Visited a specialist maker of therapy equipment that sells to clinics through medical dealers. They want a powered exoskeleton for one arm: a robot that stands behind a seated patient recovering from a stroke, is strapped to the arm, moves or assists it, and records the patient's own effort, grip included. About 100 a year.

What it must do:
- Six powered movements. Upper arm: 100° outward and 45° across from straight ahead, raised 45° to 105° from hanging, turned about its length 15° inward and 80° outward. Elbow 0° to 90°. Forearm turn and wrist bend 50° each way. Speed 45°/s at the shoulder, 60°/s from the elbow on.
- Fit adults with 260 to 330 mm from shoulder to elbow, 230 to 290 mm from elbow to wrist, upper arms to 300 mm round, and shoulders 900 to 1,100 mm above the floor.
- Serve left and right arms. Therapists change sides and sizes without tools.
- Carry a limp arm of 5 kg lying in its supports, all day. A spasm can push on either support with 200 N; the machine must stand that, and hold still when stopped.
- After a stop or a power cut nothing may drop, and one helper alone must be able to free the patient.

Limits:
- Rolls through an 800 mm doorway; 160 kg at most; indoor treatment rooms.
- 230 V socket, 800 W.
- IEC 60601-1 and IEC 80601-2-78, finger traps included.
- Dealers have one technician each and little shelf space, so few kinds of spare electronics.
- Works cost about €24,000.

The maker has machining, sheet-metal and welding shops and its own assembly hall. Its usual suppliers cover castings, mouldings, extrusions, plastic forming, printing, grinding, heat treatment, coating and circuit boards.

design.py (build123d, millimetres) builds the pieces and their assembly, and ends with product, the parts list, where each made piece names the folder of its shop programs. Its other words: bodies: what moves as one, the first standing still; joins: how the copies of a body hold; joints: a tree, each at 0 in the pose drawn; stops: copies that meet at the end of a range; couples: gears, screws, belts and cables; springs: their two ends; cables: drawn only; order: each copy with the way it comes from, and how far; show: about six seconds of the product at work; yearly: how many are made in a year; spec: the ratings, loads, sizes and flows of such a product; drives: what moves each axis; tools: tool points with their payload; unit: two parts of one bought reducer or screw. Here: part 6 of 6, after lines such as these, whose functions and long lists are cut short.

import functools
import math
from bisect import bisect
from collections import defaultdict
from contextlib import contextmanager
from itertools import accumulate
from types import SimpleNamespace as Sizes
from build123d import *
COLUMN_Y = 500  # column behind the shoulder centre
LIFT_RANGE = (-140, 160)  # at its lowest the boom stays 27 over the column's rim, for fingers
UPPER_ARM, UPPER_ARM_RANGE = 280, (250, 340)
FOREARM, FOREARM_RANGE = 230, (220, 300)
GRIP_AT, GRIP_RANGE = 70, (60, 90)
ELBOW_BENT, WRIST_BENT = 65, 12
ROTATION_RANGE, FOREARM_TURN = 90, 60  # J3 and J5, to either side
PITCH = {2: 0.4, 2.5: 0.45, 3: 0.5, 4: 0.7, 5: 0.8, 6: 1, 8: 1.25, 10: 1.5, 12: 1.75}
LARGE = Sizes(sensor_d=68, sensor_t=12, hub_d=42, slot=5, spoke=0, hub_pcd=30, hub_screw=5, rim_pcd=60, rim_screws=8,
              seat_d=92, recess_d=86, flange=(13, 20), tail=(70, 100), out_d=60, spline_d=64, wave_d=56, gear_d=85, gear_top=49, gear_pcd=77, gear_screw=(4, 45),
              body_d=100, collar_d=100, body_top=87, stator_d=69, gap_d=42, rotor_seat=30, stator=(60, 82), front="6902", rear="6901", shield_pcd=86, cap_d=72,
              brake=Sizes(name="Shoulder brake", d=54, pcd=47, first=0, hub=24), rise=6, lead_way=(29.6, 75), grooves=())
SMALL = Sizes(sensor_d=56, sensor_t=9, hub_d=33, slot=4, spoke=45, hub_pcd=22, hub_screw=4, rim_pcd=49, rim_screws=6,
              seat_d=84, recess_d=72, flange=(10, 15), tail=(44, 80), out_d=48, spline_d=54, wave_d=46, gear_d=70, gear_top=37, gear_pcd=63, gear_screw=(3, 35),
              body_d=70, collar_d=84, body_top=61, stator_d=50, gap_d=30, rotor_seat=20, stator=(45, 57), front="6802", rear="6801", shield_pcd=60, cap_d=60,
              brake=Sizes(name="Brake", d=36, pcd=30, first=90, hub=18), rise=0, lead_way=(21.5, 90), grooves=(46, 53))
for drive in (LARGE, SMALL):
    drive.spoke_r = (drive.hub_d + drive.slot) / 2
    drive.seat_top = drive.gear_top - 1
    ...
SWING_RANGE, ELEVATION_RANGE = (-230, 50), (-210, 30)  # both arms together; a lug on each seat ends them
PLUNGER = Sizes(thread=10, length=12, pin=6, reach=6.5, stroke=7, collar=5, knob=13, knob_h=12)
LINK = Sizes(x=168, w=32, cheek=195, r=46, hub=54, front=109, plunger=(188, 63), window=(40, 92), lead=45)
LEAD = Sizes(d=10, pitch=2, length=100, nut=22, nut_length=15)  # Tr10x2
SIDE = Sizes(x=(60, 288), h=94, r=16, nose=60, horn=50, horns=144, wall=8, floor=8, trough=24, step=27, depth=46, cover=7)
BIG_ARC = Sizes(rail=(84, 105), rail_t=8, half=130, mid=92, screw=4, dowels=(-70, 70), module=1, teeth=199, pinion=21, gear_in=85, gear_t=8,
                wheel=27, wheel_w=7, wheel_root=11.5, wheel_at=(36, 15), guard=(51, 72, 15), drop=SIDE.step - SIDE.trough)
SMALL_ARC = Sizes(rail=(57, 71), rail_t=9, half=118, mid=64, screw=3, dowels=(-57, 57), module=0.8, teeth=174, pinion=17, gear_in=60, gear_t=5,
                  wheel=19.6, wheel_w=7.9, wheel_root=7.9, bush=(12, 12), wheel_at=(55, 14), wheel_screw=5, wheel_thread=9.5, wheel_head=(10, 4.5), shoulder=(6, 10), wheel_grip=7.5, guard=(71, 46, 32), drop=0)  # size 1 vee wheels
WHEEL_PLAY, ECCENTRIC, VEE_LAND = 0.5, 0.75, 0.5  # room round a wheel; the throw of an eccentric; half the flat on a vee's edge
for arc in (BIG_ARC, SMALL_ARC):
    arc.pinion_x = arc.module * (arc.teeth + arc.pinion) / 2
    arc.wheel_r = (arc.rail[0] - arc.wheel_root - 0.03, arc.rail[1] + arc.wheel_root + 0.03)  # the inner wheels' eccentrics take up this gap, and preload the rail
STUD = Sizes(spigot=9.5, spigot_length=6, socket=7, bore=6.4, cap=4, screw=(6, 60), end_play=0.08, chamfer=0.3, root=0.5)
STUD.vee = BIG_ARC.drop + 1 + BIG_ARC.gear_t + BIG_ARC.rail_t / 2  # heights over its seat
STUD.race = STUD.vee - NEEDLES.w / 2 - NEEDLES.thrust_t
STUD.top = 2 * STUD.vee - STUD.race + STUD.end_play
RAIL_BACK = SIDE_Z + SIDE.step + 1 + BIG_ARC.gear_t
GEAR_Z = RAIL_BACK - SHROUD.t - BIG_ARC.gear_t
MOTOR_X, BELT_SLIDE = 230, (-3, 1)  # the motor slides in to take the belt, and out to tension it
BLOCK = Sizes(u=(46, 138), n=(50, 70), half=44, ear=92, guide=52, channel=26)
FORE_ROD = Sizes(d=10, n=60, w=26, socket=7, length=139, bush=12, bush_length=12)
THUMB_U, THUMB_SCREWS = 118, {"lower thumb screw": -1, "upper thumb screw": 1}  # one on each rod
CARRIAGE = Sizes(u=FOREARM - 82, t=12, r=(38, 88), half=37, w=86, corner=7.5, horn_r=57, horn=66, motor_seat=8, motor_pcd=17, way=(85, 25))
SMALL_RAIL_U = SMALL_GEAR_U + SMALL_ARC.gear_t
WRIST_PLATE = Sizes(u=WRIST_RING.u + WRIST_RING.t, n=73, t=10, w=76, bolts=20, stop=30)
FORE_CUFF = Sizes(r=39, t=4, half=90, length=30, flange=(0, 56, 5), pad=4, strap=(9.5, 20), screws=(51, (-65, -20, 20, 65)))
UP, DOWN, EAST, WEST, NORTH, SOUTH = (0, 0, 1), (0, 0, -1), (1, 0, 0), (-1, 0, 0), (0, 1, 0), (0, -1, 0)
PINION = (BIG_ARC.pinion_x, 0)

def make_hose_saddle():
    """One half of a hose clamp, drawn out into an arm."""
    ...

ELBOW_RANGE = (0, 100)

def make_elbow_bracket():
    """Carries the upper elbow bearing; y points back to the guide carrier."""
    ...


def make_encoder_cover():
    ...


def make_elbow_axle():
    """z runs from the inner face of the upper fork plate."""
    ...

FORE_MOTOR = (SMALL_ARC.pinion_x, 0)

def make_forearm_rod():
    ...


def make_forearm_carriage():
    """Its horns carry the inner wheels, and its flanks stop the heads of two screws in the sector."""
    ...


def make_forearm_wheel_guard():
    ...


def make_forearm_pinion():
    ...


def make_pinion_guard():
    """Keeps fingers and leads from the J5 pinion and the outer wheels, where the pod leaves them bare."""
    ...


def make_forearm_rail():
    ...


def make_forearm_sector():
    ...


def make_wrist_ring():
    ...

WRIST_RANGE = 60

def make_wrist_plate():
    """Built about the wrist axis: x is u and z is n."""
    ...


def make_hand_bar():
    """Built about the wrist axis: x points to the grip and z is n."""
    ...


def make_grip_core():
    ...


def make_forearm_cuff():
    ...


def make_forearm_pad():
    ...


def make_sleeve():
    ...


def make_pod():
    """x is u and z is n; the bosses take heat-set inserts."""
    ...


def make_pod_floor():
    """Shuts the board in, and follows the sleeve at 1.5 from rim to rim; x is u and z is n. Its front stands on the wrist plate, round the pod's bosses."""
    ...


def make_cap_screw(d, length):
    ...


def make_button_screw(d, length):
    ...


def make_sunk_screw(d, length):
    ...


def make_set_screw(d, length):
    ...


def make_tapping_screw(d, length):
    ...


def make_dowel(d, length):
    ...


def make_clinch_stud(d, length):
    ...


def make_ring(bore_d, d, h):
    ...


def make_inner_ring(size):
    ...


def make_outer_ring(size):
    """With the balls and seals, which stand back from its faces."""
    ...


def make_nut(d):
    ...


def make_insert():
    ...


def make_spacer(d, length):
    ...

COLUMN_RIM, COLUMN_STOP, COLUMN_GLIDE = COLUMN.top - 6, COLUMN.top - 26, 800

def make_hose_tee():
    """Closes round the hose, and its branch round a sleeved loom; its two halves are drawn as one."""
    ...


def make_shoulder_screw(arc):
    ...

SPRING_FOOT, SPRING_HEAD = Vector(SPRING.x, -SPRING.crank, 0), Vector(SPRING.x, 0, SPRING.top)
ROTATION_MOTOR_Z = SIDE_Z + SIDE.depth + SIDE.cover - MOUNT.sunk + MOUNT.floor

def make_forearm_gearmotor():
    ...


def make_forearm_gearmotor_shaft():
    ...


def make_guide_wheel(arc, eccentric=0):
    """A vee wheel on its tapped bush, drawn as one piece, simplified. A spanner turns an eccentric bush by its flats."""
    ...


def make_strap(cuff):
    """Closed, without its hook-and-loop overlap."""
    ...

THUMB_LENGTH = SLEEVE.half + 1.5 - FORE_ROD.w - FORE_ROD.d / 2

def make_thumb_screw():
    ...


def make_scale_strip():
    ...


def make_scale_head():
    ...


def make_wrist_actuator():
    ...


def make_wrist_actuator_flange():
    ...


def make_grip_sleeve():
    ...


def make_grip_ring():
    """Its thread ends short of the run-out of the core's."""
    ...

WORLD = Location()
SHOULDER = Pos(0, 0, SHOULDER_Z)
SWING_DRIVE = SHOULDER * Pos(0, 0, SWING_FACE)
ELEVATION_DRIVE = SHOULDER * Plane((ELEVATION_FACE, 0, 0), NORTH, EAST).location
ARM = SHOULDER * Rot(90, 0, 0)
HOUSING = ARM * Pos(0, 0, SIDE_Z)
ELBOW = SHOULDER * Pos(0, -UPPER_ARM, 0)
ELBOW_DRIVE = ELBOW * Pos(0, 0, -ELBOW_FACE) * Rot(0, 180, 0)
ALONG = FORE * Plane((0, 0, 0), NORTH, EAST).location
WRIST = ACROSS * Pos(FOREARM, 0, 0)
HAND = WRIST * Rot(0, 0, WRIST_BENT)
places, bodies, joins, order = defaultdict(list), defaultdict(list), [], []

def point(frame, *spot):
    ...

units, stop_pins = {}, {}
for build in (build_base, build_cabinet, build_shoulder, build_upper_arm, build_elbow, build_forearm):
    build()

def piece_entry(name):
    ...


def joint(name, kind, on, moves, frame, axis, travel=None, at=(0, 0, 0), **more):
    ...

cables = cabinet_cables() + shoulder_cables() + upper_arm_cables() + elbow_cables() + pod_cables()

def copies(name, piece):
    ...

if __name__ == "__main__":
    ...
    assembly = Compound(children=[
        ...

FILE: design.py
        places["Elbow axle"][0] * make_elbow_axle(),  # Elbow axle-1
        places["Elbow bracket"][0] * make_elbow_bracket(),  # Elbow bracket-1
        places["Encoder cover"][0] * make_encoder_cover(),  # Encoder cover-1
        places["Hose saddle"][0] * make_hose_saddle(),  # Hose saddle-1
        places["Hose tee"][0] * make_hose_tee(),  # Hose tee-1
        places["Sleeve"][0] * make_sleeve(),  # Sleeve-1
        places["Forearm carriage"][0] * make_forearm_carriage(),  # Forearm carriage-1
        *copies("Forearm rod", make_forearm_rod()),  # Forearm rod
        places["Forearm gearmotor shaft"][0] * make_forearm_gearmotor_shaft(),  # Forearm gearmotor shaft-1
        places["Forearm gearmotor"][0] * make_forearm_gearmotor(),  # Forearm gearmotor-1
        places["Forearm pinion"][0] * make_forearm_pinion(),  # Forearm pinion-1
        places["Scale head"][0] * make_scale_head(),  # Scale head-1
        places["Forearm sector"][0] * make_forearm_sector(),  # Forearm sector-1
        places["Scale strip"][0] * make_scale_strip(),  # Scale strip-1
        places["Forearm rail"][0] * make_forearm_rail(),  # Forearm rail-1
        *copies("Small eccentric wheel", make_guide_wheel(SMALL_ARC, ECCENTRIC)),  # Small eccentric wheel
        *copies("Small fixed wheel", make_guide_wheel(SMALL_ARC)),  # Small fixed wheel
        *copies("Small shoulder screw", make_shoulder_screw(SMALL_ARC)),  # Small shoulder screw
        places["Forearm wheel guard"][0] * make_forearm_wheel_guard(),  # Forearm wheel guard-1
        places["Pinion guard"][0] * make_pinion_guard(),  # Pinion guard-1
        places["Wrist ring"][0] * make_wrist_ring(),  # Wrist ring-1
        places["Wrist plate"][0] * make_wrist_plate(),  # Wrist plate-1
        places["Wrist actuator"][0] * make_wrist_actuator(),  # Wrist actuator-1
        places["Wrist actuator flange"][0] * make_wrist_actuator_flange(),  # Wrist actuator flange-1
        places["Pod"][0] * make_pod(),  # Pod-1
        places["Pod floor"][0] * make_pod_floor(),  # Pod floor-1
        places["Forearm cuff"][0] * make_forearm_cuff(),  # Forearm cuff-1
        places["Forearm pad"][0] * make_forearm_pad(),  # Forearm pad-1
        places["Forearm strap"][0] * make_strap(FORE_CUFF),  # Forearm strap-1
        places["Hand bar"][0] * make_hand_bar(),  # Hand bar-1
        places["Grip core"][0] * make_grip_core(),  # Grip core-1
        places["Grip ring"][0] * make_grip_ring(),  # Grip ring-1
        places["Grip sleeve"][0] * make_grip_sleeve(),  # Grip sleeve-1
        *copies("Thumb screw", make_thumb_screw()),  # Thumb screw
        *copies("Bearing 686 inner ring", make_inner_ring("686")),  # Bearing 686 inner ring
        *copies("Bearing 686 outer ring", make_outer_ring("686")),  # Bearing 686 outer ring
        places["Bearing 6801 inner ring"][0] * make_inner_ring("6801"),  # Bearing 6801 inner ring-1
        places["Bearing 6801 outer ring"][0] * make_outer_ring("6801"),  # Bearing 6801 outer ring-1
        places["Bearing 6802 inner ring"][0] * make_inner_ring("6802"),  # Bearing 6802 inner ring-1
        places["Bearing 6802 outer ring"][0] * make_outer_ring("6802"),  # Bearing 6802 outer ring-1
        *copies("Bearing 6901 inner ring", make_inner_ring("6901")),  # Bearing 6901 inner ring
        *copies("Bearing 6901 outer ring", make_outer_ring("6901")),  # Bearing 6901 outer ring
        *copies("Bearing 6902 inner ring", make_inner_ring("6902")),  # Bearing 6902 inner ring
        *copies("Bearing 6902 outer ring", make_outer_ring("6902")),  # Bearing 6902 outer ring
        *copies("Button screw M3x6", make_button_screw(3, 6)),  # Button screw M3x6
        *copies("Button screw M3x8", make_button_screw(3, 8)),  # Button screw M3x8
        *copies("Button screw M3x12", make_button_screw(3, 12)),  # Button screw M3x12
        *copies("Button screw M3x14", make_button_screw(3, 14)),  # Button screw M3x14
        *copies("Button screw M4x10", make_button_screw(4, 10)),  # Button screw M4x10
        *copies("Button screw M5x10", make_button_screw(5, 10)),  # Button screw M5x10
        *copies("Button screw M5x20", make_button_screw(5, 20)),  # Button screw M5x20
        *copies("Button screw M6x12", make_button_screw(6, 12)),  # Button screw M6x12
        *copies("Button screw M6x16", make_button_screw(6, 16)),  # Button screw M6x16
        *copies("Button screw M6x20", make_button_screw(6, 20)),  # Button screw M6x20
        places["Button screw M8x30"][0] * make_button_screw(8, 30),  # Button screw M8x30-1
        *copies("Button screw M10x20", make_button_screw(10, 20)),  # Button screw M10x20
        *copies("Cap screw M2x6", make_cap_screw(2, 6)),  # Cap screw M2x6
        *copies("Cap screw M3x8", make_cap_screw(3, 8)),  # Cap screw M3x8
        *copies("Cap screw M3x10", make_cap_screw(3, 10)),  # Cap screw M3x10
        *copies("Cap screw M3x12", make_cap_screw(3, 12)),  # Cap screw M3x12
        *copies("Cap screw M3x16", make_cap_screw(3, 16)),  # Cap screw M3x16
        *copies("Cap screw M3x20", make_cap_screw(3, 20)),  # Cap screw M3x20
        *copies("Cap screw M3x25", make_cap_screw(3, 25)),  # Cap screw M3x25
        *copies("Cap screw M3x35", make_cap_screw(3, 35)),  # Cap screw M3x35
        *copies("Cap screw M4x10", make_cap_screw(4, 10)),  # Cap screw M4x10
        *copies("Cap screw M4x12", make_cap_screw(4, 12)),  # Cap screw M4x12
        *copies("Cap screw M4x16", make_cap_screw(4, 16)),  # Cap screw M4x16
        *copies("Cap screw M4x20", make_cap_screw(4, 20)),  # Cap screw M4x20
        *copies("Cap screw M4x25", make_cap_screw(4, 25)),  # Cap screw M4x25
        *copies("Cap screw M4x30", make_cap_screw(4, 30)),  # Cap screw M4x30
        *copies("Cap screw M4x45", make_cap_screw(4, 45)),  # Cap screw M4x45
        *copies("Cap screw M5x16", make_cap_screw(5, 16)),  # Cap screw M5x16
        *copies("Cap screw M5x25", make_cap_screw(5, 25)),  # Cap screw M5x25
        *copies("Cap screw M6x12", make_cap_screw(6, 12)),  # Cap screw M6x12
        *copies("Cap screw M6x16", make_cap_screw(6, 16)),  # Cap screw M6x16
        *copies("Cap screw M6x25", make_cap_screw(6, 25)),  # Cap screw M6x25
        *copies("Cap screw M8x20", make_cap_screw(8, 20)),  # Cap screw M8x20
        *copies("Cap screw M8x30", make_cap_screw(8, 30)),  # Cap screw M8x30
        *copies("Clinch stud M5x10", make_clinch_stud(5, 10)),  # Clinch stud M5x10
        *copies("Dowel 3x18", make_dowel(3, 18)),  # Dowel 3x18
        *copies("Dowel 4x12", make_dowel(4, 12)),  # Dowel 4x12
        *copies("Dowel 4x24", make_dowel(4, 24)),  # Dowel 4x24
        places["Dowel 5x14"][0] * make_dowel(5, 14),  # Dowel 5x14-1
        places["Dowel 6x14"][0] * make_dowel(6, 14),  # Dowel 6x14-1
        places["Dowel 6x18"][0] * make_dowel(6, 18),  # Dowel 6x18-1
        *copies("Insert M3", make_insert()),  # Insert M3
        *copies("Nut M3", make_nut(3)),  # Nut M3
        *copies("Nut M5", make_nut(5)),  # Nut M5
        *copies("Nut M6", make_nut(6)),  # Nut M6
        *copies("Roll pin 2x16", make_dowel(2, 16)),  # Roll pin 2x16
        *copies("Roll pin 2.5x16", make_dowel(2.5, 16)),  # Roll pin 2.5x16
        places["Roll pin 3x18"][0] * make_dowel(3, 18),  # Roll pin 3x18-1
        *copies("Roll pin 3x20", make_dowel(3, 20)),  # Roll pin 3x20
        places["Set screw M4x5"][0] * make_set_screw(4, 5),  # Set screw M4x5-1
        places["Set screw M4x6"][0] * make_set_screw(4, 6),  # Set screw M4x6-1
        *copies("Spacer M3x6", make_spacer(3, 6)),  # Spacer M3x6
        *copies("Spacer M3x8", make_spacer(3, 8)),  # Spacer M3x8
        *copies("Spacer M3x10", make_spacer(3, 10)),  # Spacer M3x10
        *copies("Spacer M3x20", make_spacer(3, 20)),  # Spacer M3x20
        *copies("Spacer M4x25", make_spacer(4, 25)),  # Spacer M4x25
        *copies("Spacer M5x25", make_spacer(5, 25)),  # Spacer M5x25
        *copies("Spacer M5x55", make_spacer(5, 55)),  # Spacer M5x55
        *copies("Sunk screw M3x10", make_sunk_screw(3, 10)),  # Sunk screw M3x10
        *copies("Sunk screw M3x14", make_sunk_screw(3, 14)),  # Sunk screw M3x14
        *copies("Sunk screw M4x12", make_sunk_screw(4, 12)),  # Sunk screw M4x12
        *copies("Sunk screw M6x16", make_sunk_screw(6, 16)),  # Sunk screw M6x16
        *copies("Sunk screw M6x20", make_sunk_screw(6, 20)),  # Sunk screw M6x20
        *copies("Sunk screw M6x60", make_sunk_screw(*STUD.screw)),  # Sunk screw M6x60
        *copies("Tapping screw 2.2x6.5", make_tapping_screw(2.2, 6.5)),  # Tapping screw 2.2x6.5
        *copies("Washer M6", make_ring(6.4, 12, 1.6)),  # Washer M6
        places["Washer M8"][0] * make_ring(8.4, 16, 1.6),  # Washer M8-1
    ])

product = {
    "name": "Six-axis arm rehabilitation exoskeleton",
    "yearly": 100,
    "pieces": {name: piece_entry(name) for name in places},
    "bodies": dict(bodies),
    "joins": joins,
    "joints": [
        joint("lift", "slide", "base", "boom", WORLD, UP, LIFT_RANGE, (0, COLUMN_Y, COLUMN_STOP - 100)),
        # In therapy, index plungers hold a left arm to J1 from -120 to 50, J2 from -50 to 30 (40 to 120 from hanging) and J3 from -20 to 90, and
        # a right arm to the mirrored ranges. They are pulled only to change sides, with nobody in the seat: lift at the top, arm hanging straight.
        # Before each session the controller feels for them at low torque, and refuses to train if they aren't set for the chosen side
        joint("shoulder swing", "hinge", "boom", "shoulder link", SWING_DRIVE, DOWN, SWING_RANGE, (0, 0, LARGE.flange[1]), after={"left arm stop": PLUNGER.stroke}),
        joint("shoulder elevation", "hinge", "shoulder link", "arm link", ELEVATION_DRIVE, DOWN, ELEVATION_RANGE, (0, 0, LARGE.flange[1]), after={"elevation stop": PLUNGER.stroke}),
        *(joint(name, "slide", p.on, name, p.place, UP, (-p.pulled, PLUNGER.stroke - p.pulled), holds_by=p.pair) for name, p in stop_pins.items()),
        joint("upper arm length", "slide", "arm link", "side housing", ARM, UP, [v - UPPER_ARM for v in UPPER_ARM_RANGE], (LINK.x, 0, LINK.front), holds_by=["Lead screw-1", "Lead nut-1"]),
        joint("shoulder rotation", "hinge", "side housing", "guide", ARM, DOWN, (-ROTATION_RANGE, ROTATION_RANGE), (0, 0, RAIL_BACK + BIG_ARC.rail_t / 2), after={"left rotation stop": PLUNGER.stroke}),
        joint("elbow", "hinge", "guide", "fork", ELBOW, DOWN, [v - ELBOW_BENT for v in ELBOW_RANGE]),
        joint("forearm length", "slide", "fork", "carriage", ALONG, UP, [v - FOREARM for v in FOREARM_RANGE], (FORE_ROD.n, 0, THUMB_U), after=dict.fromkeys(THUMB_SCREWS, 360), holds_by=["Thumb screw-1", "Forearm rod-1"]),  # the other thumb screw holds the other rod alike
        joint("forearm rotation", "hinge", "carriage", "wrist ring", ALONG, UP, (-FOREARM_TURN, FOREARM_TURN), (0, 0, SMALL_RAIL_U + SMALL_ARC.rail_t / 2)),
        joint("wrist", "hinge", "wrist ring", "hand", WRIST, UP, (-WRIST_RANGE - WRIST_BENT, WRIST_RANGE - WRIST_BENT), (0, 0, WRIST_PLATE.n)),
        joint("swing rotor", "hinge", "boom", "swing rotor", SWING_DRIVE, DOWN, at=(0, 0, LARGE.stator[0])),
        joint("elevation rotor", "hinge", "shoulder link", "elevation rotor", ELEVATION_DRIVE, DOWN, at=(0, 0, LARGE.stator[0])),
        joint("elbow rotor", "hinge", "guide", "elbow rotor", ELBOW_DRIVE, UP, at=(0, 0, SMALL.stator[0])),
        joint("pinion", "hinge", "side housing", "pinion", ARM, DOWN, at=(*PINION, GEAR_Z)),
        joint("rotation motor", "hinge", "side housing", "rotation motor", ARM, DOWN, at=(MOTOR_X, 0, ROTATION_MOTOR_Z)),
        joint("forearm motor", "hinge", "carriage", "forearm motor", ALONG, UP, at=(*FORE_MOTOR, CARRIAGE.u)),
        joint("length knob", "hinge", "side housing", "length knob", HOUSING, UP, at=(LINK.x, 0, SIDE.step)),
        *(joint(name, "screw", "fork", name, ALONG, (0, a, 0), (0, 360 * THUMB_LENGTH / PITCH[5]), (FORE_ROD.n, a * BLOCK.half, THUMB_U), pitch=PITCH[5], comes_out=True) for name, a in THUMB_SCREWS.items()),
    ],
    "stops": [
        {"joint": "upper arm length", "at": UPPER_ARM_RANGE[0] - UPPER_ARM, "between": ["Side housing-1", "Arm link-1"]},
        {"joint": "upper arm length", "at": UPPER_ARM_RANGE[1] - UPPER_ARM, "between": ["Button screw M10x20-3", "Rod bush-1"]},
        {"joint": "forearm length", "at": FOREARM_RANGE[0] - FOREARM, "between": ["Forearm carriage-1", "Forearm block-1"]},
        {"joint": "forearm length", "at": FOREARM_RANGE[1] - FOREARM, "between": ["Washer M6-4", "Forearm bush-1"]},
        *({"joint": name, "at": at - p.pulled, "between": p.pair} for name, p in stop_pins.items() for at in (0, PLUNGER.stroke)),
        {"joint": "lift", "at": LIFT_RANGE[0], "between": ["Column ram-1", "Column tube-1"]},
        {"joint": "lift", "at": LIFT_RANGE[1], "between": ["Column ram-1", "Column rim-1"]},
    ],
    "couples": [
        {"follows": "swing rotor", "drive": "shoulder swing", "ratio": -160, "between": units["swing"], "unit": True},
        {"follows": "elevation rotor", "drive": "shoulder elevation", "ratio": -160, "between": units["elevation"], "unit": True},
        {"follows": "elbow rotor", "drive": "elbow", "ratio": -120, "between": units["elbow"], "unit": True},
        {"follows": "pinion", "drive": "shoulder rotation", "ratio": -BIG_ARC.teeth / BIG_ARC.pinion, "between": ["Pinion shaft-1", "Shoulder sector-1"]},
        {"follows": "rotation motor", "drive": "pinion", "between": ["Small pulley-1", "Large pulley-1"], "belt": "Belt-1"},
        {"follows": "forearm motor", "drive": "forearm rotation", "ratio": -SMALL_ARC.teeth / SMALL_ARC.pinion, "between": ["Forearm pinion-1", "Forearm sector-1"]},
        {"follows": "length knob", "drive": "upper arm length", "ratio": 360 / LEAD.pitch, "between": ["Lead screw-1", "Lead nut-1"], "unit": True},
    ],
    "springs": [{"copy": "Balance spring-1", "from": ["shoulder link", point(SHOULDER, *SPRING_HEAD)], "to": ["arm link", point(SHOULDER, *SPRING_FOOT)]}],
    # Ratings are motor torque x ratio x efficiency (0.7 for strain wave, 0.72 for gearhead and sector); J1 is held lower by its driver.
    # Peaks are at low speed, where a strain wave gives 0.8. With links and grip at their longest, 5 kg on the grip itself asks 24 N m of
    # J3 and J4, and 4.6 of J5 and J6; a limp arm lies in the cuffs and asks half as much.
    "drives": [
        {"joint": "lift", "by": ["Column tube-1", "Column ram-1"], "rated": 1500, "peak": 1500, "speed": 15, "brake": True},
        {"joint": "shoulder swing", "by": ["Shoulder stator-1", "Shoulder rotor-1"], "rated": 40, "peak": 60, "speed": 45, "brake": True},
        {"joint": "shoulder elevation", "by": ["Shoulder stator-2", "Shoulder rotor-2"], "rated": 65, "peak": 90, "speed": 45, "brake": True},
        {"joint": "shoulder rotation", "by": ["Rotation gearmotor-1", "Rotation gearmotor shaft-1"], "rated": 27, "peak": 32, "speed": 45, "brake": True},
        {"joint": "elbow", "by": ["Elbow stator-1", "Elbow rotor-1"], "rated": 25, "peak": 35, "speed": 60, "brake": True},
        {"joint": "forearm rotation", "by": ["Forearm gearmotor-1", "Forearm gearmotor shaft-1"], "rated": 5, "peak": 7, "speed": 60},
        {"joint": "wrist", "by": ["Wrist actuator-1", "Wrist actuator flange-1"], "rated": 5, "peak": 7, "speed": 60},
    ],
    "tools": [{"on": "Grip core-1", "at": point(HAND, GRIP_AT, 0, 0), "payload_kg": 5}],
    "cables": cables,
    "order": order,
    "show": [
        {"move": {"lift": 40, "shoulder elevation": -45, "elbow": -45, "wrist": -12}, "seconds": 1.2},
        {"move": {"shoulder swing": -60, "shoulder elevation": 15, "shoulder rotation": 40, "elbow": -65, "forearm rotation": -55}, "seconds": 1.6},
        {"move": {"shoulder swing": -30, "shoulder elevation": 0, "shoulder rotation": 85, "elbow": 30, "forearm rotation": 55, "wrist": 45}, "seconds": 1.4},
        {"move": {"shoulder swing": 25, "shoulder rotation": 20, "elbow": -20, "forearm rotation": -20, "wrist": -65}, "seconds": 1.4},
        {"move": {"lift": 0, "shoulder swing": 0, "shoulder rotation": 0, "elbow": 0, "forearm rotation": 0, "wrist": 0}, "seconds": 1.0},
    ],
    "spec": {"grams": 140000, "volts": 230, "watts": 800, "loads": [{"on": name, "newtons": 200, "way": list(DOWN)} for name in ("Upper arm cuff-1", "Forearm cuff-1")]},
}
